Hi, we need a pneumatic cylinder for our web shop, for small machine builders who push, lift or clamp where room is tight and the tool has to keep its angle. They line several up at 42 mm pitch, so the hoses, switches and end-of-stroke braking adjusters must all be reachable from the top. Plan on 6,000 a year. Returns hurt us: adjusters mustn't stick out to be knocked in shipping, or come out when a customer keeps turning them.

It's double-acting, 100 mm stroke (+1.5/-0), in the 32 mm force class: 480 N theoretical push at 6 bar, with a 340 N working load. Supply is up to 10 bar, speed up to 1 m/s. It carries a 3 kg tool on the bare rod and stops it from 1 m/s, or 35 kg on its own guide from 0.3 m/s, both at 6 bar. Customers fit exhaust throttles. The tool may roll 1.5 degrees each way at most, with 0.8 N m on it. Keep it under 60 mm high, 275 mm long overall with the rod in, and 1 kg. It works indoors, -10 to +60 °C.

It has to fit what people already own: G1/8 ports; M10 x 1.25 rod thread, 22 mm long including its run-out, its shoulder 26 mm ahead of the front face with the rod in; 30 mm d11 centring at both ends; four M6 mounting threads on 26 x 39 mm at each end; and two M6 on each flank near each end, 18 mm apart and 14.5 mm in. Our magnetic switches clip to a dovetail 6 mm wide at the top, 4.8 mm at the root and 4 mm high, and need 3 mT.

**Design reasoning**

**What the loads ask for**

A 480 N push at 6 bar needs 480/0.6 = 800 mm² of piston. At 10 bar that area pushes with about 800 N, which the rod and the end joints must carry. The 340 N working load leaves some 140 N for friction and exhaust back pressure.

The 3 kg tool weighs 29 N and hangs far out on the rod. At 1 m/s it carries 1.5 J, or 1.6 J with the rod and piston. 35 kg at 0.3 m/s comes to the same 1.6 J. One cushion size therefore serves both cases.

**Keeping the tool's angle in a 42 mm pitch**

A round 32 mm bore fits the width, but it lets the rod turn. A hexagonal rod would stop that. On a 12 mm hexagon the lever is half a side, 3.5 mm, so 0.04 mm of play gives 0.7 degrees, and the rod seal must close on corners. Two bores above each other would need 22.6 mm each. With 3 mm between them, the M6 threads on 26 x 39 mm come within about 0.3 mm of the bores.

I choose one oval piston. Its bore is 24 x 42 mm, made of four arcs of 9 and 34.5 mm radius, with 801 mm² of area. The M6 threads clear it by 3 mm. The flanks are curved because a stretched ring lies loose in a straight length of groove. The widest lever against roll, where flank meets apex, is 10.6 mm.

The body is 38 x 50 mm. Ports, adjusters and switch rail share one narrow face, so neighbours can stand alongside.

**Barrel and caps on one screw pattern**

The customer's four M6 threads sit where the caps' own screws want to be. So each cap screw has a tapped head: it clamps the cap and offers the mounting thread. At 4 N m an M6 screw pulls 4/(0.2 x 0.006) = 3.3 kN, or 13 kN for four, against 0.8 kN of air at 10 bar and stop blows that I estimate at up to 4.5 kN. The screws enter the barrel by 12.5 mm.

At this volume the barrel is a 6063-T6 extrusion. The die gives it the switch rail, the screw cores and four lightening channels at no extra machining, and the oval bore, which is then drawn over a mandrel to H11. It is sawn to 134 mm, faced, tapped and hard anodised. The caps are die-cast A380, which forms the head reliefs and hollow pockets; bores, spigots and threads are machined. Crossing air passages and cored walls of about 2 mm call for vacuum impregnation and a leak test afterwards.

**Piston, guide and rod**

The piston is a 20.5 mm slice of 6061-T6. It clears the bore by 0.4 mm a side, so metal never guides it. A split acetal band does, with 0.04 mm of play a side. Two nitrile lip seals face their own chambers.

With H11 on the 42 mm bore the band's play grows to 0.12 mm, and the roll is 0.12/10.6 = 0.65 degrees. The rod's key flats can add 0.015/3 = 0.3 degrees before the piston is clamped.

The rod is 12 mm stainless 420, bought ground to f8, so only its ends are machined. Fully out, 29 N at the tip acts 143 mm ahead of the bush and bends the rod to 29 x 143/170 = 24 MPa. The bush and the band are then 46 mm apart, centre to centre. The band carries 29 x 149/46 = 94 N and the bush 123 N, or 0.9 MPa on its 12 x 12 mm. As a free-ended column 195 mm long, the rod buckles at about 13 kN.

A steel sleeve in front and a steel nut behind clamp the piston against the rod's shoulder. The nut's 12 N m on M8 x 1 gives 7 to 7.5 kN, depending on friction. Their feet, 16 mm across, keep the pressure on the aluminium just under 120 MPa. The rod's narrow shoulder presses the sleeve with 7,500/25 = 300 MPa, so the sleeve must be steel.

**Stopping 1.6 J in 18 mm**

The sleeve and the nut are also the cushion plungers, 15 mm across. Each enters a floating polyurethane seal in its cap and shuts the main way out for the last 18 mm. The trapped air must leave past a brass needle through a 2 mm seat.

The driving air works on through those 18 mm: 481 N x 0.018 m = 8.7 J, plus 1.6 J of motion. Over 625 mm² x 18 mm this asks for about 9 bar on average. The chamber reaches that only if it starts well filled, so the rating holds at 6 bar of supply, with exhaust throttles that keep 4 bar or more. I estimate peaks of 15 to 21 bar. A 1.5 mm polyurethane buffer on each piston face takes what is left, 1 J at most.

On reversal the seal lifts off its wall and lets fresh air past. A shallow airway in each spigot's face, longer than the buffer, carries it to the whole piston.

The needle travels three turns, then meets a brass retainer flared into the cap. Even then its head is 0.8 mm below the port face.

**Air and switches**

Each port leads through a 6 mm hole to the cushion pocket. At 1 m/s the air moves there at 801/28.3 = 28.3 m/s. The cylinder holds no cable; tubing, valve and throttles are the customer's.

A 10 x 5 mm neodymium disc sits in each apex of the piston, so the piston works either way up. The slots accept the discs only with their poles along the stroke. I estimate about 5 mT at the switch, before the steel rod takes its share.

The bush, magnets and O-rings are bought.

**Putting it together, and getting back in**

Sleeve, piston and nut go on the rod, with seals, band, magnets and buffers already on the piston. The greased rod group slides into the barrel, past 30-degree lead-ins. Each cap gets its seals, needle and retainer first, the front one also its bush. The caps then go on with their ports on the rail's side, and eight screws close the body. For service the caps come off again; the adhesive on the screws must be renewed. The needles stay in.

**Check against the brief**

- Thrust: met, 481 N out at 6 bar. Pulling gives 413 N.
- 340 N working load: met on thrust, but it leaves room for only 141/688 = 0.2 N/mm², or 2 bar, of back pressure before friction, and when pulling 73/801 = 0.09 N/mm², or 0.9 bar. Full load and the full cushion rating can't be had together. That stays open: the buyer must be asked whether customers need both at once, which would take a larger bore.
- Stroke: met as drawn, 100.5 mm. The extra 0.5 mm is meant for the scatter of the stacked pieces, whose tolerances must still be set to add up to no more.
- 10 bar: end joints met on strength, but missed on staying tight when a mounting screw is undone; the barrel's flanks and the cast walls to be proof-tested, and not at 10 bar alone but above the cushions' peaks, which I put at up to 21 bar on 6 bar of supply and which are still to be measured on 10. Walls that yield must be made thicker, at some cost in mass.
- 1 m/s, and both stopping cases at 6 bar: to be tested, with exhaust throttles that keep 4 bar. At 10 bar the cushions carry no rating, since the driving air alone brings 801 N x 0.018 m = 14 J. Lowering 35 kg adds 343 N x 0.018 m = 6.2 J at any supply; whether cushion and walls bear that must be worked out before release.
- 3 kg on the bare rod: met on stress, 24 MPa where tempered 420 yields at about 500, with the tool's centre at the rod's tip; band wear to be tested.
- Roll: met by calculation, about 1 degree with the largest bore, the play drawn at the key flats and 0.05 degrees of twist in the rod; the band's moulding scatter comes on top, and with wear it may take 0.0087 x 10.6 = 0.09 mm a side before the roll reaches 1.5 degrees. 0.8 N m puts 0.8/(2 x 0.0106) = 38 N on each side of the band, wear to be tested.
- Pitch and height: met, 38 mm wide and 54 mm high over the rail.
- Length: met, 246 mm with the rod in.
- Mass: met on an estimate of 0.86 kg; to be weighed.
- Temperature: to be tested, above all the seals when cold.
- Ports, threads, centring and rail: met as drawn. The end threads start 4 mm down, behind the cap screws' own hexagon, so mounting screws must be that much longer; the buyer must be asked whether those that customers own still grip far enough. Switch field: to be tested.
- Top access, and adjusters sunk: met. Captive: met by calculation at 1 N m on the key, which lifts the needle with 1 kN and presses the retainer's flare on the cap with 1,000/10.6 = 94 MPa, where A380 yields at about 160; harder turning is to be tested, and a retainer that gives way needs a wider flare.
- 6,000 a year: the processes suit it.

One trade-off and two hazards remain. Both needles lie on the same side of the centre line, so the caps are opposite hands; as their bosses differ in length too, they need two castings. Undoing a mounting screw can turn the cap screw under it, and only preload and thread adhesive resist that, so a cap can come loose and fly off under air. Before release each cap screw must get a positive lock, which it lacks as drawn. Still to be worked out is one that catches at whatever angle the 4 N m leaves the screw, with only 0.5 mm free beside its head; it must then be tested by undoing a fully tightened mounting screw. Nothing holds a load when the air is vented, so a hanging load needs piloted check valves outside.

design.py (build123d, millimetres) builds the pieces and their assembly, and ends with product, the parts list, where each made piece names the folder of its shop programs. Its other words: bodies: what moves as one, the first standing still; joins: how the copies of a body hold; joints: a tree, each at 0 in the pose drawn; holds_by: the pair that keeps a setting, or hand, or load; flexible: thin and springy; stops: copies that meet at the end of a range; order: each copy with the way it comes from, and how far; show: about six seconds of the product at work; stands: false if it is held, hung or bolted down; mounted: what a wall, door or bench holds; set: formed after fitting; yearly: how many are made in a year; spec: the ratings, loads, sizes and flows of such a product; drives: what moves each axis; tools: tool points with their payload.

FILE: design.py
"""Flat double-acting air cylinder: oval piston of 32 mm equivalent bore, 100 mm stroke, adjustable cushions."""

import math

from build123d import *


# Pieces on the cylinder's axis have it as their z, with y toward the port face.

# Body
STROKE = 100
OVER_STROKE = 0.5  # the stroke is held to +1.5/-0, so no cylinder may fall short of it
LENGTH = 94 + STROKE
WIDTH, HEIGHT, CORNER_R = 38, 50, 6
CAP_L = 30
BARREL_L = LENGTH - 2 * CAP_L
SCREW_X, SCREW_Y = 13, 19.5
SCREW_PLACES = [(sx * SCREW_X, sy * SCREW_Y) for sx, sy in ((1, 1), (-1, 1), (-1, -1), (1, -1))]
M6, M6_PITCH, M6_CORE, M6_SINK = 6, 1, 5, 6.8
KEY_PLAY, PILOT_OVER = 0.06, 0.1  # hexagon sockets and their pilot holes, over the key's size

# Bore: an oval of four arcs with the area of a round 32 mm bore
BORE_W, BORE_H, APEX_R = 24, 42, 9
APEX_Y = BORE_H / 2 - APEX_R
FLANK_R = (APEX_Y**2 + BORE_W**2 / 4 - APEX_R**2) / (BORE_W - 2 * APEX_R)
FLANK_X = FLANK_R - BORE_W / 2
FLANK_ANGLE = math.atan2(APEX_Y, FLANK_X)
BORE_AREA = 2 * (FLANK_R**2 * FLANK_ANGLE - APEX_Y * FLANK_X) + APEX_R**2 * (math.pi - 2 * FLANK_ANGLE)
BORE_LEAD, LEAD_ANGLE = 1, 30  # lead-in for the seals

SHOULDER_DROP, SHOULDER_R = 0.8, 5
LAND_X, LEDGE_X = 7.5, 15
RAIL_X, RAIL_W, RAIL_ROOT, RAIL_H, RAIL_R = 10.5, 6, 4.8, 4, 0.5
RAIL_GROOVE_W, RAIL_GROOVE_DEPTH = 1.4, 0.6
CHANNEL_WALL, CHANNEL_Y, CHANNEL_R = 2, (1, 14), 1.2  # lightening channels
BARREL_THREAD_L = 16

BOSS_D, FRONT_BOSS_L, REAR_BOSS_L, BOSS_CHAMFER = 29.9, 17, 4, 0.5  # centring bosses 30 d11, as ISO 15552
COLLAR_D, COLLAR_L, COLLAR_R = 32, 0.3, 0.4  # turned seat at the root of the boss
RELIEF_W, RELIEF_L, RELIEF_R, RELIEF_DRAFT = 12, 8.5, 5, 2
SEAM_CHAMFER, FACE_CHAMFER = 0.3, 0.4
SCREW_HOLE_D = 8.4
SIDE_HOLE_Z, SIDE_HOLE_Y = 14.5, 9  # side mounting, M6
SIDE_THREAD_L, SIDE_HOLE_L = 9, 10.5  # as deep as the bottoming tap's tip goes, and its core hole
PORT_Z, PORT_D, PORT_PITCH, PORT_CORE, PORT_SINK = 9.5, 9.728, 0.907, 8.8, 10.4  # G1/8, ISO 228-1
PORT_THREAD_L, PORT_L, PORT_WAY_D, WAY_DEPTH = 10.5, 12, 6, 18.2  # the thread takes the studs of ISO 16030 and DIN 908 clear of its run-out
PORT_SPOT_D, PORT_SPOT_DEPTH = 15, 0.3  # sealing face of a G1/8 port, ISO 16030
SPIGOT_L, SPIGOT_GAP, SPIGOT_CHAMFER = 5, 0.1, 0.4
INNER_Z = CAP_L + SPIGOT_L
CAP_RING_CORD, CAP_GLAND, CAP_GROOVE_Z, CAP_GROOVE_W = 1.5, 1.15, 31.5, 2
POCKET_D, FRONT_POCKET_Z, REAR_POCKET_Z = 16.5, 6.5, 1.5  # cushion pocket: close round the sleeve, so that its rim backs the cushion seal
MOUTH_D = 18.5  # from the seal's groove to the barrel
CUSHION_GROOVE_D, CUSHION_GROOVE_Z, CUSHION_GROOVE_W = 21.2, 24, 4.5
AIRWAY_W, AIRWAY_L, AIRWAY_DEPTH, AIRWAY_DRAFT = 12, 39, 1, 10  # lets air reach the whole piston at the end of its stroke
CORE_DRAFT, CORE_R = 1.5, 0.6  # the cores leave walls of 2 against the air's pressure and round the side threads, and 1.7 at the foot of a side hole
FOOT_CORE_W, FOOT_CORE_L, FOOT_CORE_CORNER, FOOT_CORE_DEPTH = 9.4, 24, 2, 12  # pocket in the underside
TOP_CORE_D, TOP_CORE_X, TOP_CORE_Y, TOP_CORE_Z = 4.5, 2.8, 14.3, 16.5  # pocket beside the needle
FLANK_CORE_W, FLANK_CORE_CORNER, FLANK_CORE_X, FLANK_CORES = 5.1, 1.3, 15.05, [(26, 20), (8.8, 5.5)]  # stepped pockets beside the spigot: length and floor of each step
FLUTE_D, FLUTE_AT, FLUTE_ANGLE, FLUTE_Z = 4, 7.6, 35, 3.5  # four narrow air ways along the cushion pocket, which the seal's back covers
BUSH_D, BUSH_L, BUSH_TIGHT, BUSH_CHAMFER, BUSH_LEAD = 16, 12, 0.04, 0.4, 0.2  # ISO 2795, s7 in an H7 seat
ROD_HOLE_D = 12.6
SEAL_SEAT_D, SEAL_SEAT_CHAMFER = 22, 0.5
SEAL_SEAT_L, BEAD_GROOVE_D, BEAD_GROOVE_AT, BEAD_GROOVE_W = 10, 24.2, 2.5, 2

# Cushion throttle; depths are measured down from the port face
NEEDLE_X, NEEDLE_Z = 3.5, 21
RETAINER_D, RETAINER_BORE, RETAINER_MOUTH, RETAINER_SUNK = 8, 5.4, 7.7, 1
RETAINER_L, RETAINER_TIGHT, RETAINER_LEAD = 2.2, 0.05, 0.3
RETAINER_DEPTH = RETAINER_SUNK + RETAINER_L
FLARE_D, FLARE_W = 8.8, 0.8  # groove in the cap that the retainer's rim is flared into
NEEDLE_BORE_D, NEEDLE_BORE_DEPTH, NEEDLE_BORE_LEAD = 6.5, 7.8, 0.2
NEEDLE_THREAD, NEEDLE_PITCH, NEEDLE_THREAD_DEPTH = 5, 0.5, 13.7  # as deep as the tap's tip goes
NEEDLE_TAP_LEAD = 3 * NEEDLE_PITCH
NEEDLE_CORE = NEEDLE_THREAD - NEEDLE_PITCH
SEAT_D, SEAT_DEPTH = 2, 14.5
BYPASS_D, BYPASS_DEPTH, BYPASS_MOUTH_D, BYPASS_MOUTH_Z = 1.5, 12.5, 3, 29.5
NEEDLE_TURNS, NEEDLE_OPEN = 3, 1  # its whole travel, and how far it stands open

# Needle, with z = 0 where its cone meets the seat
NEEDLE_TIP_D, NEEDLE_CONE_L = 1.4, 1.8
NEEDLE_CLEAR = 0.3  # the cone seats before the thread meets the tap's run-out or the collar bottoms
NEEDLE_THREAD_Z = SEAT_DEPTH - NEEDLE_THREAD_DEPTH + NEEDLE_TAP_LEAD + NEEDLE_CLEAR
NEEDLE_ROOT_D = SEAT_D + (SEAT_D - NEEDLE_TIP_D) * NEEDLE_THREAD_Z / NEEDLE_CONE_L
NEEDLE_COLLAR_D, NEEDLE_COLLAR_Z = NEEDLE_BORE_D - 0.15, SEAT_DEPTH - NEEDLE_BORE_DEPTH + NEEDLE_CLEAR
NEEDLE_SHOULDER_Z = SEAT_DEPTH - RETAINER_DEPTH - NEEDLE_TURNS * NEEDLE_PITCH
NEEDLE_RELIEF_D, NEEDLE_RELIEF_W, NEEDLE_CHAMFER = 4.3, 1, 0.3
NEEDLE_RING_CORD, NEEDLE_GROOVE_D, NEEDLE_GROOVE_W, NEEDLE_LAND = 1, 4.9, 1.5, 0.5
NEEDLE_GROOVE_Z = NEEDLE_COLLAR_Z + NEEDLE_LAND
NEEDLE_HEAD_D, NEEDLE_TOP_Z = 5.2, 12.2
NEEDLE_KEY, NEEDLE_KEY_L, NEEDLE_PILOT_L = 3, 2.5, 3

# End buffers: one on each face of the piston, clocked by two pegs; they end short of the airway, which they leave open
BUFFER_T, BUFFER_INSET, BUFFER_H, BUFFER_CORNER, BUFFER_PLAY, BUFFER_DRAFT = 1.5, 1.2, 34, 2, 0.2, 1
PEG_D, PEG_L, PEG_Y, PEG_CHAMFER, PEG_HOLE_D, PEG_HOLE_L = 2.5, 1.5, 12.5, 0.3, 2.6, 2
PEG_PLACES = [(0, PEG_Y), (0, -PEG_Y)]

# Piston, with z = 0 on its front face
PISTON_L = BARREL_L - 2 * (SPIGOT_L + BUFFER_T) - STROKE - OVER_STROKE
PISTON_GAP, PISTON_CHAMFER = 0.4, 0.3
SEAL_GROOVE_AT, SEAL_GROOVE_W, SEAL_GLAND = 1.5, 4, 3
BAND_W, BAND_SEAT_W, BAND_GAP, BAND_SEAT, BAND_CROWN, BAND_SPLIT = 7, 7.2, 0.04, 1.4, 0.04, 1.5
RIB_W, RIB_TOP, RIB_R, RIB_GROOVE_W, RIB_SEAT = 1.7, 2.3, 0.3, 2, 2.4
PISTON_GROOVES = [(SEAL_GROOVE_AT, SEAL_GROOVE_W, SEAL_GLAND), (PISTON_L - SEAL_GROOVE_AT - SEAL_GROOVE_W, SEAL_GROOVE_W, SEAL_GLAND),
                  ((PISTON_L - BAND_SEAT_W) / 2, BAND_SEAT_W, BAND_SEAT), ((PISTON_L - RIB_GROOVE_W) / 2, RIB_GROOVE_W, RIB_SEAT)]  # start, width, depth under the bore
MAGNET_D, MAGNET_T, MAGNET_EDGE, MAGNET_Y = 10, 5, 0.2, 13.4  # a disc at each apex, so that the piston goes in either way up
MAGNET_SLOT_L, MAGNET_SLOT_W, MAGNET_SLOT_R = 12.6, 5.1, 1.6  # takes the disc only with its poles along the stroke
MAGNET_FLOOR_Y = MAGNET_Y - MAGNET_D / 2
STUB_D, STUB_FIT = 10, 0.03
KEY_AF, KEY_L, KEY_SLOT_L, KEY_SLOT_R, KEY_SLOT_DEPTH = 8, 6, 12, 3, 6.5  # the slot runs on into the bore
PISTON_RING_CORD, PISTON_RING_SEAT_D, PISTON_RING_SEAT_L = 1.5, 12.3, 2

# Cushion sleeve ahead of the piston and piston nut behind it: both of steel, and alike outside
SLEEVE_D, SLEEVE_L, SLEEVE_FLOOR, SLEEVE_HOLE_D, SLEEVE_NOSE_D, SLEEVE_NOSE_L = 15, 29, 3, 10.2, 13, 2.5  # the nose picks up a cushion seal that has sunk in its groove
FOOT_D, FLANGE_D, FLANGE_L = 16, 17.6, 1  # the foot bears on the piston through the buffer, and the flange keeps the buffer on
STUD_THREAD, STUD_PITCH, STUD_L, STUD_NECK_D, STUD_NECK_L, STUD_CHAMFER = 8, 1, 13, 6.6, 2.5, 1
NUT_THREAD_L, NUT_CORE, NUT_CORE_L, NUT_SINK, NUT_KEY, NUT_KEY_L = 16, 7, 19, 8.6, 6, 6
EDGE, CLAMP_EDGE = 0.3, 0.15  # broken edges of turned pieces, and of the faces that clamp the piston

# Rod, with z = 0 on the shoulder behind its thread
ROD_D, ROD_FIT = 12, 0.03  # piston-rod bar, sold quenched and tempered, and ground and polished to 12 f8
ROD_OUT = 26  # shoulder to the front face with the rod in, as ISO 15552
STANDS_OUT = 2
ROD_THREAD, ROD_PITCH, ROD_THREAD_L = 10, 1.25, 22  # M10 x 1.25, as ISO 15552
ROD_NECK_D, ROD_NECK_L, ROD_TIP_CHAMFER, ROD_CHAMFER = 8.2, 2.5, 1.2, 0.5
FLATS_AF, FLATS_L, FLATS_R = 10, 6, 3
PISTON_Z = ROD_OUT + LENGTH - INNER_Z - BUFFER_T - PISTON_L
STUB_Z = PISTON_Z - SLEEVE_FLOOR
CLAMP_CLEAR = 0.5  # the nut clamps the piston before it meets the rod's step
STUD_Z = PISTON_Z + PISTON_L - CLAMP_CLEAR
KEY_Z = STUD_Z - KEY_L

# Cap screw, with z = 0 under its head; the head is tapped M6 for end mountings.
# It is tightened to 4 N m with thread adhesive; only these two resist when a mounting screw is undone.
HEAD_D, HEAD_L, HEAD_R, HEAD_KEY, HEAD_KEY_L, HEAD_SINK = 11, RELIEF_L + COLLAR_L, 1, 6, 4, 7.4
SHANK_D, SHANK_L, SHANK_CONE_L, SCREW_L, SCREW_THREAD_L, SCREW_POINT = 8, 13.5, 2.5, 34, 16, 0.7
ROLLING_D = M6 - 0.65 * M6_PITCH
MOUNT_THREAD_L, MOUNT_HOLE_L = 16, 18

# Seals; those of polyurethane and the buffers are 92 Shore A
LIP_PRESS, LIP_W = 0.35, 0.9  # how far a free lip stands into the face that it seals, and its thickness
LIP_LEAN, SEAL_RELIEF = 0.3, 0.1
PISTON_SEAL_W, PISTON_SEAL_HEEL = 3.6, 1.7
CUSHION_SEAL_D, CUSHION_SEAL_W, CUSHION_LIP_Z, CUSHION_HEEL = 20.6, 4, 3, 1.7
NOTCH_W, NOTCH_DEPTH, NOTCHES = 3, 1, 4
ROD_SEAL_L, ROD_SEAL_FACE, ROD_SEAL_HEEL, ROD_LIP_ROOT = 9.5, 1, 6, 7

# Ratings
# A cushion stops 1.6 J of moving mass at 6 bar, with exhaust throttles that hold 4 bar or more: 3 kg from 1 m/s, or 35 kg on a guide from 0.3 m/s.
# A buffer takes the 1 J at most that is left.
WORK_BAR, MOST_BAR, MOST_SPEED, MOVING_LOAD = 6, 10, 1000, 340
CLEAR_BORE = 5  # the air's way has this bore's area or more; along the rod it is a ring
NOSE_FREE_L = SLEEVE_NOSE_L * (1 - 2 * LIP_PRESS / (SLEEVE_D - SLEEVE_NOSE_D))  # passes the cushion seal before the lip touches
CUSHION_L = round(SLEEVE_L - NOSE_FREE_L - (INNER_Z + BUFFER_T - CUSHION_GROOVE_Z - CUSHION_LIP_Z))  # the last 18 mm of each stroke are braked

ON_BASE = (Align.CENTER, Align.CENTER, Align.MIN)
UNDER_TOP = (Align.CENTER, Align.CENTER, Align.MAX)


def tan(degrees):
    return math.tan(math.radians(degrees))


def drill_point(d, angle=140):
    return d / 2 / tan(angle / 2)


def section(points):
    """A half section in the XZ plane, through (x, z) points."""
    return Face(Wire.make_polygon([(x, 0, z) for x, z in points]))


def stepped_hole(steps):
    """A hole down from z = 0, through (diameter, depth) points."""
    outline = [(0, 0), *[(d / 2, -depth) for d, depth in steps]]
    if steps[-1][0]:
        outline.append((0, -steps[-1][1]))
    return Solid.revolve(section(outline), 360, Axis.Z)


def tapped(d, sink, thread_l, core, core_l):
    """The steps of a countersunk tapped hole, down to the end of its core drill."""
    return [(sink, 0), (d, (sink - d) / 2), (d, thread_l), (core, thread_l), (core, core_l)]


def hexagon(key):
    return RegularPolygon((key + KEY_PLAY) / 2, 6, major_radius=False)


def oval_corner(inset):
    """Where a flank meets an apex arc, on the oval that lies inset inside the bore."""
    r = APEX_R - inset
    return r * math.cos(FLANK_ANGLE), APEX_Y + r * math.sin(FLANK_ANGLE)


def oval(inset=0):
    """The bore's outline, drawn in by inset all round."""
    x, y = oval_corner(inset)
    with BuildSketch(mode=Mode.PRIVATE) as outline:
        with BuildLine():
            for s in (1, -1):
                ThreePointArc((s * x, -s * y), (s * (BORE_W / 2 - inset), 0), (s * x, s * y))
                ThreePointArc((s * x, s * y), (0, s * (BORE_H / 2 - inset)), (-s * x, s * y))
        make_face()
    return outline.sketch.face()


def round_oval(profile):
    """A section in the XZ plane, with x = 0 on the bore's wall and +x outward, carried once round the oval."""
    flank = math.degrees(FLANK_ANGLE)
    arcs = [((-FLANK_X, 0), FLANK_R, -flank, 2 * flank), ((0, APEX_Y), APEX_R, flank, 180 - 2 * flank)]
    with BuildPart(mode=Mode.PRIVATE) as ring:
        for half in (0, 180):
            for centre, radius, start, span in arcs:
                place = Rot(0, 0, half) * Pos(*centre) * Rot(0, 0, start)
                revolve(place * Pos(radius, 0) * profile, Axis(place.position, (0, 0, 1)), span)
    return ring.part


def oval_groove(z, width, depth):
    return round_oval(section([(-depth, z), (1, z), (1, z + width), (-depth, z + width)]))


def barrel_section():
    top, bore, jacket = HEIGHT / 2, oval(), oval(-CHANNEL_WALL)
    with BuildSketch() as profile:
        RectangleRounded(WIDTH, HEIGHT - 2 * SHOULDER_DROP, SHOULDER_R)
        Rectangle(2 * LAND_X, HEIGHT)  # lands, flush with the caps
        with Locations((0, top)):
            Rectangle(LEDGE_X, SHOULDER_R, align=(Align.MIN, Align.MAX))
        Polygon((RAIL_X - RAIL_ROOT / 2, top), (RAIL_X + RAIL_ROOT / 2, top), (RAIL_X + RAIL_W / 2, top + RAIL_H), (RAIL_X - RAIL_W / 2, top + RAIL_H), align=None)  # sensor rail
        fillet(profile.vertices().group_by(Axis.Y)[-1], RAIL_R)
        with Locations((RAIL_X - RAIL_ROOT / 2, top)):
            Rectangle(RAIL_GROOVE_W, RAIL_GROOVE_DEPTH, align=(Align.MAX, Align.MAX), mode=Mode.SUBTRACT)
        add(bore, mode=Mode.SUBTRACT)
        with BuildSketch(mode=Mode.SUBTRACT) as channels:
            with GridLocations(0, sum(CHANNEL_Y), 1, 2):
                Rectangle(WIDTH - 2 * CHANNEL_WALL, CHANNEL_Y[1] - CHANNEL_Y[0])
            add(jacket, mode=Mode.SUBTRACT)
            fillet(channels.vertices().filter_by(lambda v: round(abs(v.Y), 3) in CHANNEL_Y), CHANNEL_R)
        with Locations(*SCREW_PLACES):
            Circle(M6_CORE / 2, mode=Mode.SUBTRACT)
    return profile.sketch.face()


def make_barrel():
    profile = barrel_section()
    lead = round_oval(section([(-1, 0), (BORE_LEAD * tan(LEAD_ANGLE), 0), (0, BORE_LEAD), (-1, BORE_LEAD)]))
    with BuildPart() as barrel:
        extrude(profile, BARREL_L, dir=(0, 0, 1))
        for end in (Pos(0, 0, BARREL_L), Rot(180, 0, 0)):
            with Locations(end):
                add(lead, rotation=(180, 0, 0), mode=Mode.SUBTRACT)
                with Locations(*SCREW_PLACES):
                    CounterSinkHole(M6 / 2, M6_SINK / 2, BARREL_THREAD_L, 90)
    return barrel.part


def port_face(x, z):
    return Plane((x, HEIGHT / 2, z), (1, 0, 0), (0, 1, 0))


def side_faces():
    return [Plane((s * WIDTH / 2, y, SIDE_HOLE_Z), (0, 1, 0), (s, 0, 0)) for s in (1, -1) for y in (SIDE_HOLE_Y, -SIDE_HOLE_Y)]


def cap_reliefs():
    """The room for the four screw heads."""
    with BuildPart(mode=Mode.PRIVATE) as reliefs:
        with BuildSketch(Plane.XY.offset(RELIEF_L)):
            with GridLocations(WIDTH, HEIGHT, 2, 2):
                RectangleRounded(2 * RELIEF_W, 2 * RELIEF_W, RELIEF_R)
        extrude(amount=-RELIEF_L, taper=-RELIEF_DRAFT)
    return reliefs.part


def cored_pocket(x, y, width, height, top, floor, corner=None):
    """A round or round-cornered pocket, with draft and a rounded floor."""
    with BuildPart(mode=Mode.PRIVATE) as pocket:
        with BuildSketch(Plane.XY.offset(top)), Locations((x, y)):
            if corner:
                RectangleRounded(width, height, corner)
            else:
                Circle(width / 2)
        extrude(amount=floor - top, taper=CORE_DRAFT)
        fillet(pocket.faces().sort_by(Axis.Z)[0].edges(), CORE_R)
    return pocket.part


def cap_cores(needle_x):
    """What the die leaves hollow on the barrel's side of a cap."""
    floor, flute = INNER_Z - AIRWAY_DEPTH, Vector(FLUTE_AT, 0).rotate(Axis.Z, FLUTE_ANGLE)
    pockets = [cored_pocket(math.copysign(TOP_CORE_X, -needle_x), TOP_CORE_Y, TOP_CORE_D, TOP_CORE_D, floor, TOP_CORE_Z),
               cored_pocket(needle_x, HEIGHT / 2 - BYPASS_DEPTH, BYPASS_MOUTH_D, BYPASS_MOUTH_D, floor, BYPASS_MOUTH_Z),
               *[cored_pocket(s * FLANK_CORE_X, 0, FLANK_CORE_W, length, CAP_L + 1, z, FLANK_CORE_CORNER) for s in (1, -1) for length, z in FLANK_CORES],
               *[cored_pocket(sx * flute.X, sy * flute.Y, FLUTE_D, FLUTE_D, INNER_Z + 1, FLUTE_Z) for sx in (1, -1) for sy in (1, -1)]]
    with BuildPart(mode=Mode.PRIVATE) as cores:
        with BuildSketch(Plane.XY.offset(INNER_Z + 1)):
            SlotOverall(AIRWAY_L, AIRWAY_W, rotation=90)
        extrude(amount=-AIRWAY_DEPTH - 1, taper=AIRWAY_DRAFT)
        add(pockets)
    return cores.part


def foot_core():
    return Plane((0, -HEIGHT / 2, CAP_L / 2), (1, 0, 0), (0, -1, 0)) * cored_pocket(0, 0, FOOT_CORE_W, FOOT_CORE_L, 0, -FOOT_CORE_DEPTH, FOOT_CORE_CORNER)


def cap(boss_l, pocket_z, needle_x):
    """What both caps share: block, boss, spigot, cushion pocket, port, throttle and mounting holes."""
    reliefs, cores, spigot = cap_reliefs(), [cap_cores(needle_x), foot_core()], oval(SPIGOT_GAP)
    groove = oval_groove(CAP_GROOVE_Z, CAP_GROOVE_W, CAP_GLAND)
    side_hole = stepped_hole([*tapped(M6, M6_SINK, SIDE_THREAD_L, M6_CORE, SIDE_HOLE_L), (0, SIDE_HOLE_L + drill_point(M6_CORE))])
    port = stepped_hole([*tapped(PORT_D, PORT_SINK, PORT_THREAD_L, PORT_CORE, PORT_L), (PORT_WAY_D, PORT_L + drill_point(PORT_CORE - PORT_WAY_D)), (PORT_WAY_D, WAY_DEPTH)])
    throttle = stepped_hole([
        (RETAINER_D + 2 * RETAINER_LEAD, 0), (RETAINER_D, RETAINER_LEAD), (RETAINER_D, RETAINER_SUNK),
        (FLARE_D, RETAINER_SUNK), (FLARE_D, RETAINER_SUNK + FLARE_W), (RETAINER_D, RETAINER_SUNK + FLARE_W), (RETAINER_D, RETAINER_DEPTH),
        (NEEDLE_BORE_D + 2 * NEEDLE_BORE_LEAD, RETAINER_DEPTH), (NEEDLE_BORE_D, RETAINER_DEPTH + NEEDLE_BORE_LEAD), (NEEDLE_BORE_D, NEEDLE_BORE_DEPTH),
        (NEEDLE_THREAD, NEEDLE_BORE_DEPTH), (NEEDLE_THREAD, NEEDLE_THREAD_DEPTH), (NEEDLE_CORE, NEEDLE_THREAD_DEPTH), (NEEDLE_CORE, SEAT_DEPTH),
        (SEAT_D, SEAT_DEPTH), (SEAT_D, WAY_DEPTH)])
    with BuildPart() as body:
        with BuildSketch():
            RectangleRounded(WIDTH, HEIGHT, CORNER_R)
        extrude(amount=CAP_L)
        chamfer(body.faces().sort_by(Axis.Z)[-1].edges(), SEAM_CHAMFER)
        chamfer(body.faces().sort_by(Axis.Z)[0].edges(), FACE_CHAMFER)
        add(reliefs, mode=Mode.SUBTRACT)
        Cylinder(COLLAR_D / 2, COLLAR_L, align=UNDER_TOP)
        Cylinder(BOSS_D / 2, boss_l, align=UNDER_TOP)
        fillet(body.edges().filter_by(GeomType.CIRCLE).filter_by(lambda e: abs(e.radius - BOSS_D / 2) < 0.01).sort_by(Axis.Z)[-1], COLLAR_R)
        chamfer(body.faces().sort_by(Axis.Z)[0].edges(), BOSS_CHAMFER)
        extrude(Pos(0, 0, CAP_L) * spigot, SPIGOT_L, dir=(0, 0, 1))
        chamfer(body.faces().sort_by(Axis.Z)[-1].edges(), SPIGOT_CHAMFER)
        add([groove, *cores], mode=Mode.SUBTRACT)
        with Locations((0, 0, pocket_z)):
            Cylinder(POCKET_D / 2, INNER_Z, align=ON_BASE, mode=Mode.SUBTRACT)
        with Locations((0, 0, CUSHION_GROOVE_Z)):
            Cylinder(CUSHION_GROOVE_D / 2, CUSHION_GROOVE_W, align=ON_BASE, mode=Mode.SUBTRACT)
            Cylinder(MOUTH_D / 2, INNER_Z, align=ON_BASE, mode=Mode.SUBTRACT)
        with Locations(*SCREW_PLACES):
            Cylinder(SCREW_HOLE_D / 2, CAP_L, align=ON_BASE, mode=Mode.SUBTRACT)
        with Locations(*side_faces()):
            add(side_hole, mode=Mode.SUBTRACT)
        with Locations(port_face(0, PORT_Z)):
            add(port, mode=Mode.SUBTRACT)
        with Locations(port_face(needle_x, NEEDLE_Z)):
            add(throttle, mode=Mode.SUBTRACT)
        with Locations((needle_x, HEIGHT / 2 - BYPASS_DEPTH, NEEDLE_Z)):  # cushion air, from the chamber to the needle
            Cylinder(BYPASS_D / 2, INNER_Z, align=ON_BASE, mode=Mode.SUBTRACT)
    return body.part


def make_front_cap():
    shared = cap(FRONT_BOSS_L, FRONT_POCKET_Z, NEEDLE_X)
    seal_seat = stepped_hole([(SEAL_SEAT_D + 2 * SEAL_SEAT_CHAMFER, 0), (SEAL_SEAT_D, SEAL_SEAT_CHAMFER), (SEAL_SEAT_D, SEAL_SEAT_L), (ROD_HOLE_D, SEAL_SEAT_L), (ROD_HOLE_D, FRONT_BOSS_L)])
    with BuildPart() as front:
        add(shared)
        with Locations(Plane.YX.offset(FRONT_BOSS_L)):
            add(seal_seat, mode=Mode.SUBTRACT)
        with Locations((0, 0, BEAD_GROOVE_AT - FRONT_BOSS_L)):
            Cylinder(BEAD_GROOVE_D / 2, BEAD_GROOVE_W, align=ON_BASE, mode=Mode.SUBTRACT)
        with Locations((0, 0, FRONT_POCKET_Z)):  # bush seat, H7
            CounterSinkHole(BUSH_D / 2, BUSH_D / 2 + BUSH_LEAD, BUSH_L, 90)
    return front.part


def make_rear_cap():
    shared = cap(REAR_BOSS_L, REAR_POCKET_Z, -NEEDLE_X)
    with BuildPart() as rear:
        add(shared)
        with Locations(port_face(0, PORT_Z)):
            Cylinder(PORT_SPOT_D / 2, PORT_SPOT_DEPTH, align=UNDER_TOP, mode=Mode.SUBTRACT)
    return rear.part


def make_cap_screw():
    mount = stepped_hole([*tapped(M6, HEAD_SINK, MOUNT_THREAD_L, M6_CORE, MOUNT_HOLE_L), (0, MOUNT_HOLE_L + drill_point(M6_CORE, 118))])
    with BuildPart() as screw:
        revolve(section([(0, HEAD_L), (HEAD_D / 2, HEAD_L), (HEAD_D / 2, 0), (SHANK_D / 2, 0), (SHANK_D / 2, -SHANK_L), (ROLLING_D / 2, -SHANK_L - SHANK_CONE_L),
                         (ROLLING_D / 2, SCREW_THREAD_L - SCREW_L), (M6 / 2, SCREW_THREAD_L - SCREW_L), (M6 / 2, SCREW_POINT - SCREW_L), (M6 / 2 - SCREW_POINT, -SCREW_L), (0, -SCREW_L)]), Axis.Z)
        fillet(screw.faces().sort_by(Axis.Z)[-1].edges(), HEAD_R)
        with BuildSketch(Plane.XY.offset(HEAD_L)):
            hexagon(HEAD_KEY)
        extrude(amount=-HEAD_KEY_L, mode=Mode.SUBTRACT)
        with Locations((0, 0, HEAD_L)):
            add(mount, mode=Mode.SUBTRACT)
    return screw.part


def make_rod():
    r, stub, end = (ROD_D - ROD_FIT) / 2, (STUB_D - STUB_FIT) / 2, STUD_Z + STUD_L
    with BuildPart() as rod:
        revolve(section([
            (0, -ROD_THREAD_L), (ROD_THREAD / 2 - ROD_TIP_CHAMFER, -ROD_THREAD_L), (ROD_THREAD / 2, ROD_TIP_CHAMFER - ROD_THREAD_L), (ROD_THREAD / 2, -ROD_NECK_L),
            (ROD_NECK_D / 2, -ROD_NECK_L), (ROD_NECK_D / 2, 0), (r - ROD_CHAMFER, 0), (r, ROD_CHAMFER), (r, STUB_Z - CLAMP_EDGE), (r - CLAMP_EDGE, STUB_Z),
            (stub, STUB_Z), (stub, STUD_Z - ROD_CHAMFER), (stub - ROD_CHAMFER, STUD_Z), (STUD_NECK_D / 2, STUD_Z), (STUD_NECK_D / 2, STUD_Z + STUD_NECK_L),
            (STUD_THREAD / 2, STUD_Z + STUD_NECK_L), (STUD_THREAD / 2, end - STUD_CHAMFER), (STUD_THREAD / 2 - STUD_CHAMFER, end), (0, end)]), Axis.Z)
        for across, start, stop in ((FLATS_AF, 0, FLATS_L), (KEY_AF - STUB_FIT, KEY_Z, STUD_Z)):  # spanner flats, and the flats that key the piston
            with BuildSketch(Plane.XZ):
                with Locations((0, (start + stop) / 2)), GridLocations(across + ROD_D, 0, 2, 1):
                    RectangleRounded(ROD_D, stop - start + 2 * FLATS_R, FLATS_R)
            extrude(amount=ROD_D, both=True, mode=Mode.SUBTRACT)
    return rod.part


def make_piston():
    outline = oval(PISTON_GAP)
    grooves = [oval_groove(*groove) for groove in PISTON_GROOVES]
    peg_hole = stepped_hole([(PEG_HOLE_D, 0), (PEG_HOLE_D, PEG_HOLE_L), (0, PEG_HOLE_L + drill_point(PEG_HOLE_D))])
    with BuildPart() as piston:
        extrude(outline, PISTON_L, dir=(0, 0, 1))
        chamfer(piston.edges().filter_by(GeomType.CIRCLE), PISTON_CHAMFER)
        add(grooves, mode=Mode.SUBTRACT)
        with Locations(Plane.YX):
            CounterSinkHole(PISTON_RING_SEAT_D / 2, PISTON_RING_SEAT_D / 2 + PISTON_CHAMFER, PISTON_RING_SEAT_L, 90)
            Hole(STUB_D / 2, PISTON_L - KEY_L)
        with BuildSketch(Plane.XY.offset(PISTON_L)):  # takes the rod's flats
            RectangleRounded(KEY_AF, KEY_SLOT_L, KEY_SLOT_R)
        extrude(amount=-KEY_SLOT_DEPTH, mode=Mode.SUBTRACT)
        for s in (1, -1):
            with BuildSketch(Plane((0, s * MAGNET_FLOOR_Y, PISTON_L / 2), (1, 0, 0), (0, s, 0))):
                RectangleRounded(MAGNET_SLOT_L, MAGNET_SLOT_W, MAGNET_SLOT_R)
            extrude(amount=BORE_H / 2, mode=Mode.SUBTRACT)
        with Locations(Rot(180, 0, 0), Pos(0, 0, PISTON_L)), Locations(*PEG_PLACES):
            add(peg_hole, mode=Mode.SUBTRACT)
    return piston.part


def make_end_buffer():
    """With z = 0 on the piston's face."""
    outline = oval(BUFFER_INSET)
    with BuildPart() as buffer:
        with BuildSketch() as plate:
            add(outline)
            Rectangle(BORE_W, BUFFER_H, mode=Mode.INTERSECT)
            fillet(plate.vertices().filter_by(lambda v: abs(abs(v.Y) - BUFFER_H / 2) < 0.01), BUFFER_CORNER)
        extrude(amount=BUFFER_T, taper=BUFFER_DRAFT)
        Hole((FOOT_D + BUFFER_PLAY) / 2)
        with Locations(*PEG_PLACES):
            Cylinder(PEG_D / 2, PEG_L, align=UNDER_TOP)
        chamfer(buffer.edges().group_by(Axis.Z)[0], PEG_CHAMFER)
    return buffer.part


def plunger_outline():
    """Foot, flange, sealing diameter and nose, as (radius, z) from the piston's face."""
    return [(FOOT_D / 2 - CLAMP_EDGE, 0), (FOOT_D / 2, CLAMP_EDGE), (FOOT_D / 2, BUFFER_T), (FLANGE_D / 2, BUFFER_T), (FLANGE_D / 2, BUFFER_T + FLANGE_L),
            (SLEEVE_D / 2, BUFFER_T + FLANGE_L), (SLEEVE_D / 2, SLEEVE_L - SLEEVE_NOSE_L), (SLEEVE_NOSE_D / 2, SLEEVE_L)]


def make_cushion_sleeve():
    with BuildPart() as sleeve:
        revolve(section([(SLEEVE_HOLE_D / 2, 0), *plunger_outline(),
                         (ROD_D / 2 + EDGE, SLEEVE_L), (ROD_D / 2, SLEEVE_L - EDGE), (ROD_D / 2, SLEEVE_FLOOR), (SLEEVE_HOLE_D / 2, SLEEVE_FLOOR)]), Axis.Z)
    return sleeve.part


def make_piston_nut():
    """Clamps piston and sleeve on the rod's shoulder, and is the plunger of the rear cushion; it is tightened to 12 N m (7 kN) with thread adhesive."""
    pilot = NUT_KEY + PILOT_OVER
    bore = stepped_hole([*tapped(STUD_THREAD, NUT_SINK, NUT_THREAD_L, NUT_CORE, NUT_CORE_L), (pilot, NUT_CORE_L + drill_point(NUT_CORE - pilot)), (pilot, SLEEVE_L)])
    with BuildPart() as nut:
        revolve(section([(0, 0), *plunger_outline(), (0, SLEEVE_L)]), Axis.Z)
        add(bore, rotation=(180, 0, 0), mode=Mode.SUBTRACT)
        with BuildSketch(Plane.XY.offset(SLEEVE_L)):
            hexagon(NUT_KEY)
        extrude(amount=-NUT_KEY_L, mode=Mode.SUBTRACT)
    return nut.part


def make_cushion_needle():
    collar, thread, pilot = NEEDLE_COLLAR_D / 2, NEEDLE_THREAD / 2, NEEDLE_KEY + PILOT_OVER
    relief_z = NEEDLE_COLLAR_Z - NEEDLE_RELIEF_W
    socket = stepped_hole([(pilot, 0), (pilot, NEEDLE_PILOT_L), (0, NEEDLE_PILOT_L + drill_point(pilot))])
    with BuildPart() as needle:
        revolve(section([
            (0, -NEEDLE_CONE_L), (NEEDLE_TIP_D / 2, -NEEDLE_CONE_L), (NEEDLE_ROOT_D / 2, NEEDLE_THREAD_Z),
            (thread - NEEDLE_CHAMFER, NEEDLE_THREAD_Z), (thread, NEEDLE_THREAD_Z + NEEDLE_CHAMFER), (thread, relief_z), (NEEDLE_RELIEF_D / 2, relief_z), (NEEDLE_RELIEF_D / 2, NEEDLE_COLLAR_Z),
            (collar, NEEDLE_COLLAR_Z), (collar, NEEDLE_GROOVE_Z), (NEEDLE_GROOVE_D / 2, NEEDLE_GROOVE_Z), (NEEDLE_GROOVE_D / 2, NEEDLE_GROOVE_Z + NEEDLE_GROOVE_W), (collar, NEEDLE_GROOVE_Z + NEEDLE_GROOVE_W),
            (collar, NEEDLE_SHOULDER_Z), (NEEDLE_HEAD_D / 2, NEEDLE_SHOULDER_Z), (NEEDLE_HEAD_D / 2, NEEDLE_TOP_Z), (0, NEEDLE_TOP_Z)]), Axis.Z)
        with Locations((0, 0, NEEDLE_TOP_Z)):
            add(socket, mode=Mode.SUBTRACT)
        with BuildSketch(Plane.XY.offset(NEEDLE_TOP_Z)):
            hexagon(NEEDLE_KEY)
        extrude(amount=-NEEDLE_KEY_L, mode=Mode.SUBTRACT)
    return needle.part


def make_needle_retainer():
    """As it is set: pressed in over the needle, and its rim flared into the cap's groove by a cone punch."""
    with BuildPart() as retainer:
        Cylinder((RETAINER_D + RETAINER_TIGHT) / 2, RETAINER_L, align=ON_BASE)
        chamfer(retainer.faces().sort_by(Axis.Z)[0].edges(), RETAINER_LEAD)
        revolve(section([(RETAINER_D / 2, RETAINER_L - FLARE_W), (FLARE_D / 2, RETAINER_L - FLARE_W / 2), (FLARE_D / 2, RETAINER_L), (RETAINER_D / 2, RETAINER_L)]), Axis.Z)
        with Locations((0, 0, RETAINER_L)):
            CounterSinkHole(RETAINER_BORE / 2, RETAINER_MOUTH / 2, counter_sink_angle=90)
    return retainer.part


def piston_seal_section():
    """A U-cup that opens toward +z: heel, outer lip, the hollow, inner lip."""
    outer, inner, middle = LIP_PRESS, -SEAL_GLAND - LIP_PRESS / 2, -SEAL_GLAND / 2
    return [(-SEAL_GLAND, 0), (-PISTON_GAP, 0), (-PISTON_GAP / 2, PISTON_SEAL_HEEL), (outer, PISTON_SEAL_W), (outer - LIP_W, PISTON_SEAL_W),
            (middle + LIP_W / 4, PISTON_SEAL_HEEL), (middle - LIP_W / 4, PISTON_SEAL_HEEL), (inner + LIP_W, PISTON_SEAL_W), (inner, PISTON_SEAL_W)]


def make_piston_seal():
    ring = round_oval(section(piston_seal_section()))
    with BuildPart() as seal:
        add(ring)
    return seal.part


def make_guide_band():
    half = [(-BAND_GAP - BAND_CROWN, BAND_W / 2), (BAND_CROWN - BAND_SEAT, BAND_W / 2), (-BAND_SEAT, RIB_W / 2), (-RIB_TOP, RIB_W / 2)]
    tee = section([(-BAND_GAP, 0), *half, *[(x, -z) for x, z in reversed(half)]])
    ring = round_oval(tee.fillet_2d(RIB_R, tee.vertices().filter_by(lambda v: abs(v.X + BAND_SEAT) < 0.01)))
    with BuildPart() as band:
        add(ring)
        with Locations((BORE_W / 2, 0)):  # split, so that it springs over the piston
            Box(BORE_W / 2, BAND_SPLIT, 2 * BAND_W, mode=Mode.SUBTRACT)
    return band.part


def cushion_seal_section():
    """It floats in its groove: trapped air presses the back, z = 0, on the groove's wall; fresh air lifts it off."""
    lip, rim = SLEEVE_D / 2 - LIP_PRESS, CUSHION_SEAL_D / 2
    return [(SLEEVE_D / 2 + LIP_LEAN, 0), (rim - SEAL_RELIEF, 0), (rim, CUSHION_LIP_Z), (rim - SEAL_RELIEF, CUSHION_SEAL_W), (rim - LIP_W, CUSHION_SEAL_W),
            (rim - LIP_W - LIP_LEAN, CUSHION_HEEL), (lip + LIP_W + LIP_LEAN, CUSHION_HEEL), (lip + LIP_W, CUSHION_LIP_Z), (lip, CUSHION_LIP_Z)]


def make_cushion_seal():
    with BuildPart() as seal:
        revolve(section(cushion_seal_section()), Axis.Z)
        with Locations((0, 0, CUSHION_SEAL_W)), PolarLocations(CUSHION_SEAL_D / 2, NOTCHES, 45):  # let the fresh air past the rim
            Box(NOTCH_W, NOTCH_W, NOTCH_DEPTH, align=UNDER_TOP, mode=Mode.SUBTRACT)
    return seal.part


def rod_seal_section():
    """Wiper lip at z = 0, a retaining bead outside, and a U-cup toward the air."""
    rod, seat, bead = ROD_D / 2, SEAL_SEAT_D / 2, BEAD_GROOVE_D / 2 - SEAL_RELIEF
    middle = (rod + seat) / 2
    return [(rod - LIP_PRESS, 0), (rod + LIP_W - LIP_PRESS, 0), (rod + 2 * LIP_W, ROD_SEAL_FACE), (seat - EDGE, ROD_SEAL_FACE), (seat, BEAD_GROOVE_AT), (bead, BEAD_GROOVE_AT),
            (bead, BEAD_GROOVE_AT + LIP_W), (seat, BEAD_GROOVE_AT + BEAD_GROOVE_W), (seat + LIP_PRESS, ROD_SEAL_L), (seat + LIP_PRESS - LIP_W, ROD_SEAL_L), (middle + LIP_W, ROD_SEAL_HEEL),
            (middle - LIP_W, ROD_SEAL_HEEL), (rod - LIP_PRESS + LIP_W, ROD_SEAL_L), (rod - LIP_PRESS, ROD_SEAL_L), (rod + SEAL_RELIEF, ROD_LIP_ROOT), (rod + SEAL_RELIEF, ROD_SEAL_FACE)]


def make_rod_seal():
    with BuildPart() as seal:
        revolve(section(rod_seal_section()), Axis.Z)
    return seal.part


def make_rod_bush():
    with BuildPart() as bush:
        Cylinder((BUSH_D + BUSH_TIGHT) / 2, BUSH_L, align=ON_BASE)
        Hole(ROD_D / 2)
        chamfer(bush.edges().filter_by(GeomType.CIRCLE), BUSH_CHAMFER)
    return bush.part


def make_magnet():
    with BuildPart() as magnet:
        Cylinder(MAGNET_D / 2, MAGNET_T, align=ON_BASE)
        chamfer(magnet.edges().filter_by(GeomType.CIRCLE), MAGNET_EDGE)
    return magnet.part


def make_cap_o_ring():
    """A round O-ring, as it lies stretched over the oval spigot."""
    ring = round_oval(Face(Wire.make_circle(CAP_RING_CORD / 2, Plane.XZ)).moved(Pos(-CAP_GLAND / 2, 0)))
    with BuildPart() as o_ring:
        add(ring)
    return o_ring.part


def make_needle_o_ring():
    with BuildPart() as o_ring:
        Torus((NEEDLE_GROOVE_D + NEEDLE_BORE_D) / 4, NEEDLE_RING_CORD / 2)
    return o_ring.part


def make_piston_o_ring():
    with BuildPart() as o_ring:
        Torus((STUB_D + PISTON_RING_SEAT_D) / 4, PISTON_RING_CORD / 2)
    return o_ring.part

AXIS_Z = HEIGHT / 2
FRONT = Plane((0, 0, AXIS_Z), (-1, 0, 0), (0, 1, 0)).location
REAR = Plane((0, LENGTH, AXIS_Z), (1, 0, 0), (0, -1, 0)).location
ROD = FRONT * Pos(0, 0, -ROD_OUT - STANDS_OUT)
PISTON = ROD * Pos(0, 0, PISTON_Z)
PISTON_FACES = [PISTON * Rot(0, 180, 0), PISTON * Pos(0, 0, PISTON_L)]  # z out of each face
THROTTLES = [Pos(-NEEDLE_X, y, HEIGHT) for y in (NEEDLE_Z, LENGTH - NEEDLE_Z)]
NEEDLES = [at * Pos(0, 0, NEEDLE_OPEN * NEEDLE_PITCH - SEAT_DEPTH) for at in THROTTLES]

if __name__ == "__main__":
    screw, needle, retainer, magnet, buffer = make_cap_screw(), make_cushion_needle(), make_needle_retainer(), make_magnet(), make_end_buffer()
    piston_seal, cushion_seal, cap_ring, needle_ring = make_piston_seal(), make_cushion_seal(), make_cap_o_ring(), make_needle_o_ring()
    assembly = Compound(children=[
        FRONT * Pos(0, 0, CAP_L) * make_barrel(),  # Barrel-1
        FRONT * make_front_cap(),  # Front cap-1
        REAR * make_rear_cap(),  # Rear cap-1
        *[end * Pos(x, y, RELIEF_L) * Rot(180, 0, 0) * screw for end in (FRONT, REAR) for x, y in SCREW_PLACES],  # Cap screw
        *[end * Pos(0, 0, CAP_GROOVE_Z + CAP_GROOVE_W / 2) * cap_ring for end in (FRONT, REAR)],  # Cap O-ring
        *[end * Pos(0, 0, CUSHION_GROOVE_Z) * cushion_seal for end in (FRONT, REAR)],  # Cushion seal
        *[at * needle for at in NEEDLES],  # Cushion needle
        *[at * Pos(0, 0, NEEDLE_GROOVE_Z + NEEDLE_GROOVE_W / 2) * needle_ring for at in NEEDLES],  # Needle O-ring
        *[at * Pos(0, 0, -RETAINER_DEPTH) * retainer for at in THROTTLES],  # Needle retainer
        FRONT * Pos(0, 0, FRONT_POCKET_Z - BUSH_L) * make_rod_bush(),  # Rod bush-1
        FRONT * Pos(0, 0, -FRONT_BOSS_L) * make_rod_seal(),  # Rod seal-1
        ROD * make_rod(),  # Rod-1
        PISTON * make_piston(),  # Piston-1
        PISTON * Pos(0, 0, PISTON_RING_SEAT_L / 2) * make_piston_o_ring(),  # Piston O-ring-1
        *[face * Pos(0, 0, -SEAL_GROOVE_AT - SEAL_GROOVE_W) * piston_seal for face in PISTON_FACES],  # Piston seal
        PISTON * Pos(0, 0, PISTON_L / 2) * make_guide_band(),  # Guide band-1
        *[PISTON * Pos(0, s * MAGNET_Y, (PISTON_L - MAGNET_T) / 2) * magnet for s in (1, -1)],  # Magnet
        *[face * buffer for face in PISTON_FACES],  # End buffer
        PISTON_FACES[0] * make_cushion_sleeve(),  # Cushion sleeve-1
        PISTON_FACES[1] * make_piston_nut(),  # Piston nut-1
    ])


def thread(male, d, pitch, start, end):
    return {"male": male, "d": d, "pitch": pitch, "from": list(start), "to": list(end)}


def cap_threads(needle_x):
    return [thread(False, NEEDLE_THREAD, NEEDLE_PITCH, (needle_x, HEIGHT / 2 - NEEDLE_BORE_DEPTH, NEEDLE_Z), (needle_x, HEIGHT / 2 - NEEDLE_THREAD_DEPTH, NEEDLE_Z)),
            thread(False, PORT_D, PORT_PITCH, (0, HEIGHT / 2, PORT_Z), (0, HEIGHT / 2 - PORT_THREAD_L, PORT_Z)),
            *[thread(False, M6, M6_PITCH, face.origin, face.origin - SIDE_THREAD_L * face.z_dir) for face in side_faces()]]


def put(copies, way, travel):
    return {"put": copies, "from": way, "travel": travel}


def cap_steps(n, inward):
    """Seals and throttle of one cap."""
    return [put([f"Cushion seal-{n}"], inward, 20), put([f"Cap O-ring-{n}"], inward, 10),
            {"group": f"needle {n}", "steps": [{"put": [f"Cushion needle-{n}"]}, put([f"Needle O-ring-{n}"], UP, 10)]},
            put([f"@needle {n}"], UP, 20), put([f"Needle retainer-{n}"], UP, 10)]


def thrust(bar):
    return round(BORE_AREA * bar / 10)


UP, DOWN, AHEAD, BEHIND = [0, 0, 1], [0, 0, -1], [0, -1, 0], [0, 1, 0]
TIP = [0, -ROD_OUT - STANDS_OUT - ROD_THREAD_L, AXIS_Z]
ROD_IN, ROD_FULL_OUT = -STANDS_OUT, STROKE + OVER_STROKE - STANDS_OUT
NEEDLE_RANGE = [-360 * NEEDLE_OPEN, 360 * (NEEDLE_TURNS - NEEDLE_OPEN)]
ENDS = [(1, "front needle", "Front cap-1"), (2, "rear needle", "Rear cap-1")]

# Supply: filtered air at 0.6 to 10 bar on the two G1/8 ports. The rear port drives the rod out, the front port draws it in.
# The cylinder has no cables: its valve and the switches for the rail belong to the machine that it works in.
product = {
    "name": "Flat pneumatic cylinder 32 x 100, oval piston, adjustable cushions",
    "yearly": 6000,
    "pieces": {
        "Barrel": {"folder": "barrel", "material": "aluminium 6063-T6", "finish": "anodised aluminium",
                   "threads": [thread(False, M6, M6_PITCH, (x, y, a), (x, y, b)) for x, y in SCREW_PLACES for a, b in ((0, BARREL_THREAD_L), (BARREL_L, BARREL_L - BARREL_THREAD_L))]},
        "Front cap": {"folder": "front_cap", "material": "aluminium A380", "finish": "cast aluminium", "threads": cap_threads(NEEDLE_X)},
        "Rear cap": {"folder": "rear_cap", "material": "aluminium A380", "finish": "cast aluminium", "threads": cap_threads(-NEEDLE_X)},
        "Cap screw": {"folder": "cap_screw", "material": "bolt steel 23MnB4", "finish": "zinc steel",
                      "threads": [thread(True, M6, M6_PITCH, (0, 0, SCREW_THREAD_L - SCREW_L), (0, 0, -SCREW_L)),
                                  thread(False, M6, M6_PITCH, (0, 0, HEAD_L - HEAD_KEY_L), (0, 0, HEAD_L - MOUNT_THREAD_L))]},
        "Rod": {"folder": "rod", "material": "stainless steel 420", "finish": "stainless steel",
                "threads": [thread(True, ROD_THREAD, ROD_PITCH, (0, 0, -ROD_NECK_L), (0, 0, -ROD_THREAD_L)), thread(True, STUD_THREAD, STUD_PITCH, (0, 0, STUD_Z + STUD_NECK_L), (0, 0, STUD_Z + STUD_L))]},
        "Piston": {"folder": "piston", "material": "aluminium 6061-T6", "finish": "aluminium"},
        "Cushion sleeve": {"folder": "cushion_sleeve", "material": "free-cutting steel 11SMnPb30", "finish": "zinc steel"},
        "Piston nut": {"folder": "piston_nut", "material": "free-cutting steel 11SMnPb30", "finish": "zinc steel",
                       "threads": [thread(False, STUD_THREAD, STUD_PITCH, (0, 0, 0), (0, 0, NUT_THREAD_L))]},
        "Cushion needle": {"folder": "cushion_needle", "material": "brass C360", "finish": "brass",
                           "threads": [thread(True, NEEDLE_THREAD, NEEDLE_PITCH, (0, 0, NEEDLE_THREAD_Z), (0, 0, NEEDLE_COLLAR_Z - NEEDLE_RELIEF_W))]},
        "Needle retainer": {"folder": "needle_retainer", "material": "brass C260", "finish": "brass", "set": True},
        "Piston seal": {"folder": "piston_seal", "material": "rubber NBR", "finish": "black rubber"},
        "Guide band": {"folder": "guide_band", "material": "acetal (POM)", "finish": "white plastic", "flexible": True},
        "Cushion seal": {"folder": "cushion_seal", "material": "TPU", "finish": "black rubber"},
        "Rod seal": {"folder": "rod_seal", "material": "TPU", "finish": "black rubber"},
        "End buffer": {"folder": "end_buffer", "material": "TPU", "finish": "black rubber"},
        "Rod bush": {"bought": "sintered bronze bush 12 x 16 x 12", "material": "sintered bronze SINT-A50, oil-soaked", "finish": "bronze, brass-coloured", "grams": 6.97},
        "Magnet": {"bought": "MAGNET 10x5", "material": "neodymium", "finish": "nickel", "grams": 2.9},  # 1.3 T, magnetised along its axis: 5 mT in a switch 2 mm above the rail
        "Cap O-ring": {"bought": "O-ring 31 x 1.5 NBR 70, stretched over an oval spigot", "material": "rubber NBR", "finish": "black rubber", "grams": 0.22},
        "Needle O-ring": {"bought": "ORING 4.5x1", "material": "rubber NBR"},
        "Piston O-ring": {"bought": "ORING 10x1.5", "material": "rubber NBR"},
    },
    "bodies": {
        "housing": ["Barrel-1"],
        "piston and rod": ["Rod-1", "Piston-1", "Piston O-ring-1", "Piston seal-1", "Piston seal-2", "Guide band-1", "Magnet-1", "Magnet-2",
                           "End buffer-1", "End buffer-2", "Cushion sleeve-1", "Piston nut-1"],
        **{name: [f"Cushion needle-{n}", f"Needle O-ring-{n}"] for n, name, _ in ENDS},
    },
    # The piston nut and the cap screws are held by their threads; their adhesive isn't listed
    "joins": [["Rod bush-1", "Front cap-1", "press"], ["Rod seal-1", "Front cap-1", "snap"], ["Magnet-1", "Piston-1", "glue"], ["Magnet-2", "Piston-1", "glue"],
              *[[f"Needle retainer-{n}", cap_name, "stake"] for n, _, cap_name in ENDS]],
    "joints": [
        {"name": "stroke", "type": "slide", "on": "housing", "moves": "piston and rod", "at": [0, 0, AXIS_Z], "axis": AHEAD, "range": [ROD_IN, ROD_FULL_OUT]},
        *[{"name": name, "type": "screw", "on": "housing", "moves": name, "at": list(NEEDLES[n - 1].position), "axis": UP, "pitch": NEEDLE_PITCH, "range": NEEDLE_RANGE,
           "holds_by": [f"Needle O-ring-{n}", cap_name]} for n, name, cap_name in ENDS],
    ],
    "stops": [
        {"joint": "stroke", "at": ROD_IN, "between": ["End buffer-2", "Rear cap-1"]},
        {"joint": "stroke", "at": ROD_FULL_OUT, "between": ["End buffer-1", "Front cap-1"]},
        *[{"joint": name, "at": NEEDLE_RANGE[0], "between": [f"Cushion needle-{n}", cap_name]} for n, name, cap_name in ENDS],
        *[{"joint": name, "at": NEEDLE_RANGE[1], "between": [f"Cushion needle-{n}", f"Needle retainer-{n}"]} for n, name, _ in ENDS],
    ],
    # Pressure times the bore's area, pushing and before friction; pulling, the rod's section takes 14 % off
    "drives": [{"joint": "stroke", "by": ["Barrel-1", "Piston-1"], "rated": thrust(WORK_BAR), "peak": thrust(MOST_BAR), "speed": MOST_SPEED, "brake": False}],
    "tools": [{"on": "Rod-1", "at": TIP, "payload_kg": 3}],  # on the bare rod; a load with a guide of its own may ask MOVING_LOAD, at the speed that the cushions allow
    "order": [
        {"put": ["Barrel-1"]},
        {"group": "rod", "steps": [
            {"put": ["Rod-1"]},
            put(["Cushion sleeve-1"], BEHIND, 75),
            {"group": "piston", "steps": [{"put": ["Piston-1"]}, put(["Magnet-1"], UP, 15), put(["Magnet-2"], DOWN, 15), put(["Guide band-1"], AHEAD, 25),
                                          put(["Piston seal-1"], AHEAD, 12), put(["Piston seal-2"], BEHIND, 12), put(["Piston O-ring-1"], AHEAD, 6),
                                          put(["End buffer-1"], AHEAD, 6), put(["End buffer-2"], BEHIND, 6)]},
            put(["@piston"], BEHIND, 45), put(["Piston nut-1"], BEHIND, 20)]},
        put(["@rod"], AHEAD, 165),
        {"group": "front end", "steps": [{"put": ["Front cap-1"]}, put(["Rod bush-1"], BEHIND, 45), put(["Rod seal-1"], AHEAD, 12), *cap_steps(1, BEHIND)]},
        put(["@front end"], AHEAD, 95),
        put([f"Cap screw-{n}" for n in (1, 2, 3, 4)], AHEAD, 55),
        {"group": "rear end", "steps": [{"put": ["Rear cap-1"]}, *cap_steps(2, AHEAD)]},
        put(["@rear end"], BEHIND, 35),
        put([f"Cap screw-{n}" for n in (5, 6, 7, 8)], BEHIND, 45),
    ],
    "show": [
        {"move": {"stroke": ROD_FULL_OUT - CUSHION_L}, "seconds": 0.7, "steady": True}, {"move": {"stroke": ROD_FULL_OUT}, "seconds": 0.6},
        {"move": {"front needle": 360, "rear needle": 360}, "seconds": 1},
        {"move": {"stroke": ROD_IN + CUSHION_L}, "seconds": 0.7, "steady": True}, {"move": {"stroke": ROD_IN}, "seconds": 0.5},
        {"move": {"stroke": ROD_FULL_OUT}, "seconds": 1}, {"move": {"stroke": 0, "front needle": 0, "rear needle": 0}, "seconds": 1.3},
    ],
    "stands": False,
    "mounted": ["Front cap-1", "Rear cap-1"],
    "spec": {
        "size": [WIDTH, LENGTH + REAR_BOSS_L + ROD_OUT + STANDS_OUT + ROD_THREAD_L, HEIGHT + RAIL_H],
        "grams": 855,
        "mates": [["Front cap-1", "G1/8"], ["Rear cap-1", "G1/8"], ["Rod-1", "M10x1.25"], ["Front cap-1", "M6"], ["Rear cap-1", "M6"], ["Cap screw-1", "M6"]],
        "work": [{"drive": "stroke", "by": "fluid", "out": "stroke", "travel": STROKE, "newtons": MOVING_LOAD, "rated": thrust(WORK_BAR)}],
        "flows": [
            {"of": "air", "bar": MOST_BAR, "in": [0, PORT_Z, HEIGHT - 2], "out": [0, LENGTH / 2, AXIS_Z + APEX_Y], "open": {"stroke": 0}, "bore": CLEAR_BORE},
            {"of": "air", "bar": MOST_BAR, "in": [0, LENGTH - PORT_Z, HEIGHT - 2], "out": [0, LENGTH - INNER_Z - 1, AXIS_Z + APEX_Y], "open": {"stroke": STROKE / 2}, "bore": CLEAR_BORE},
        ],
        "loads": [{"on": "Rod-1", "newtons": thrust(MOST_BAR), "way": BEHIND, "at": TIP}, {"in": "Barrel-1", "bar": MOST_BAR}],
    },
}
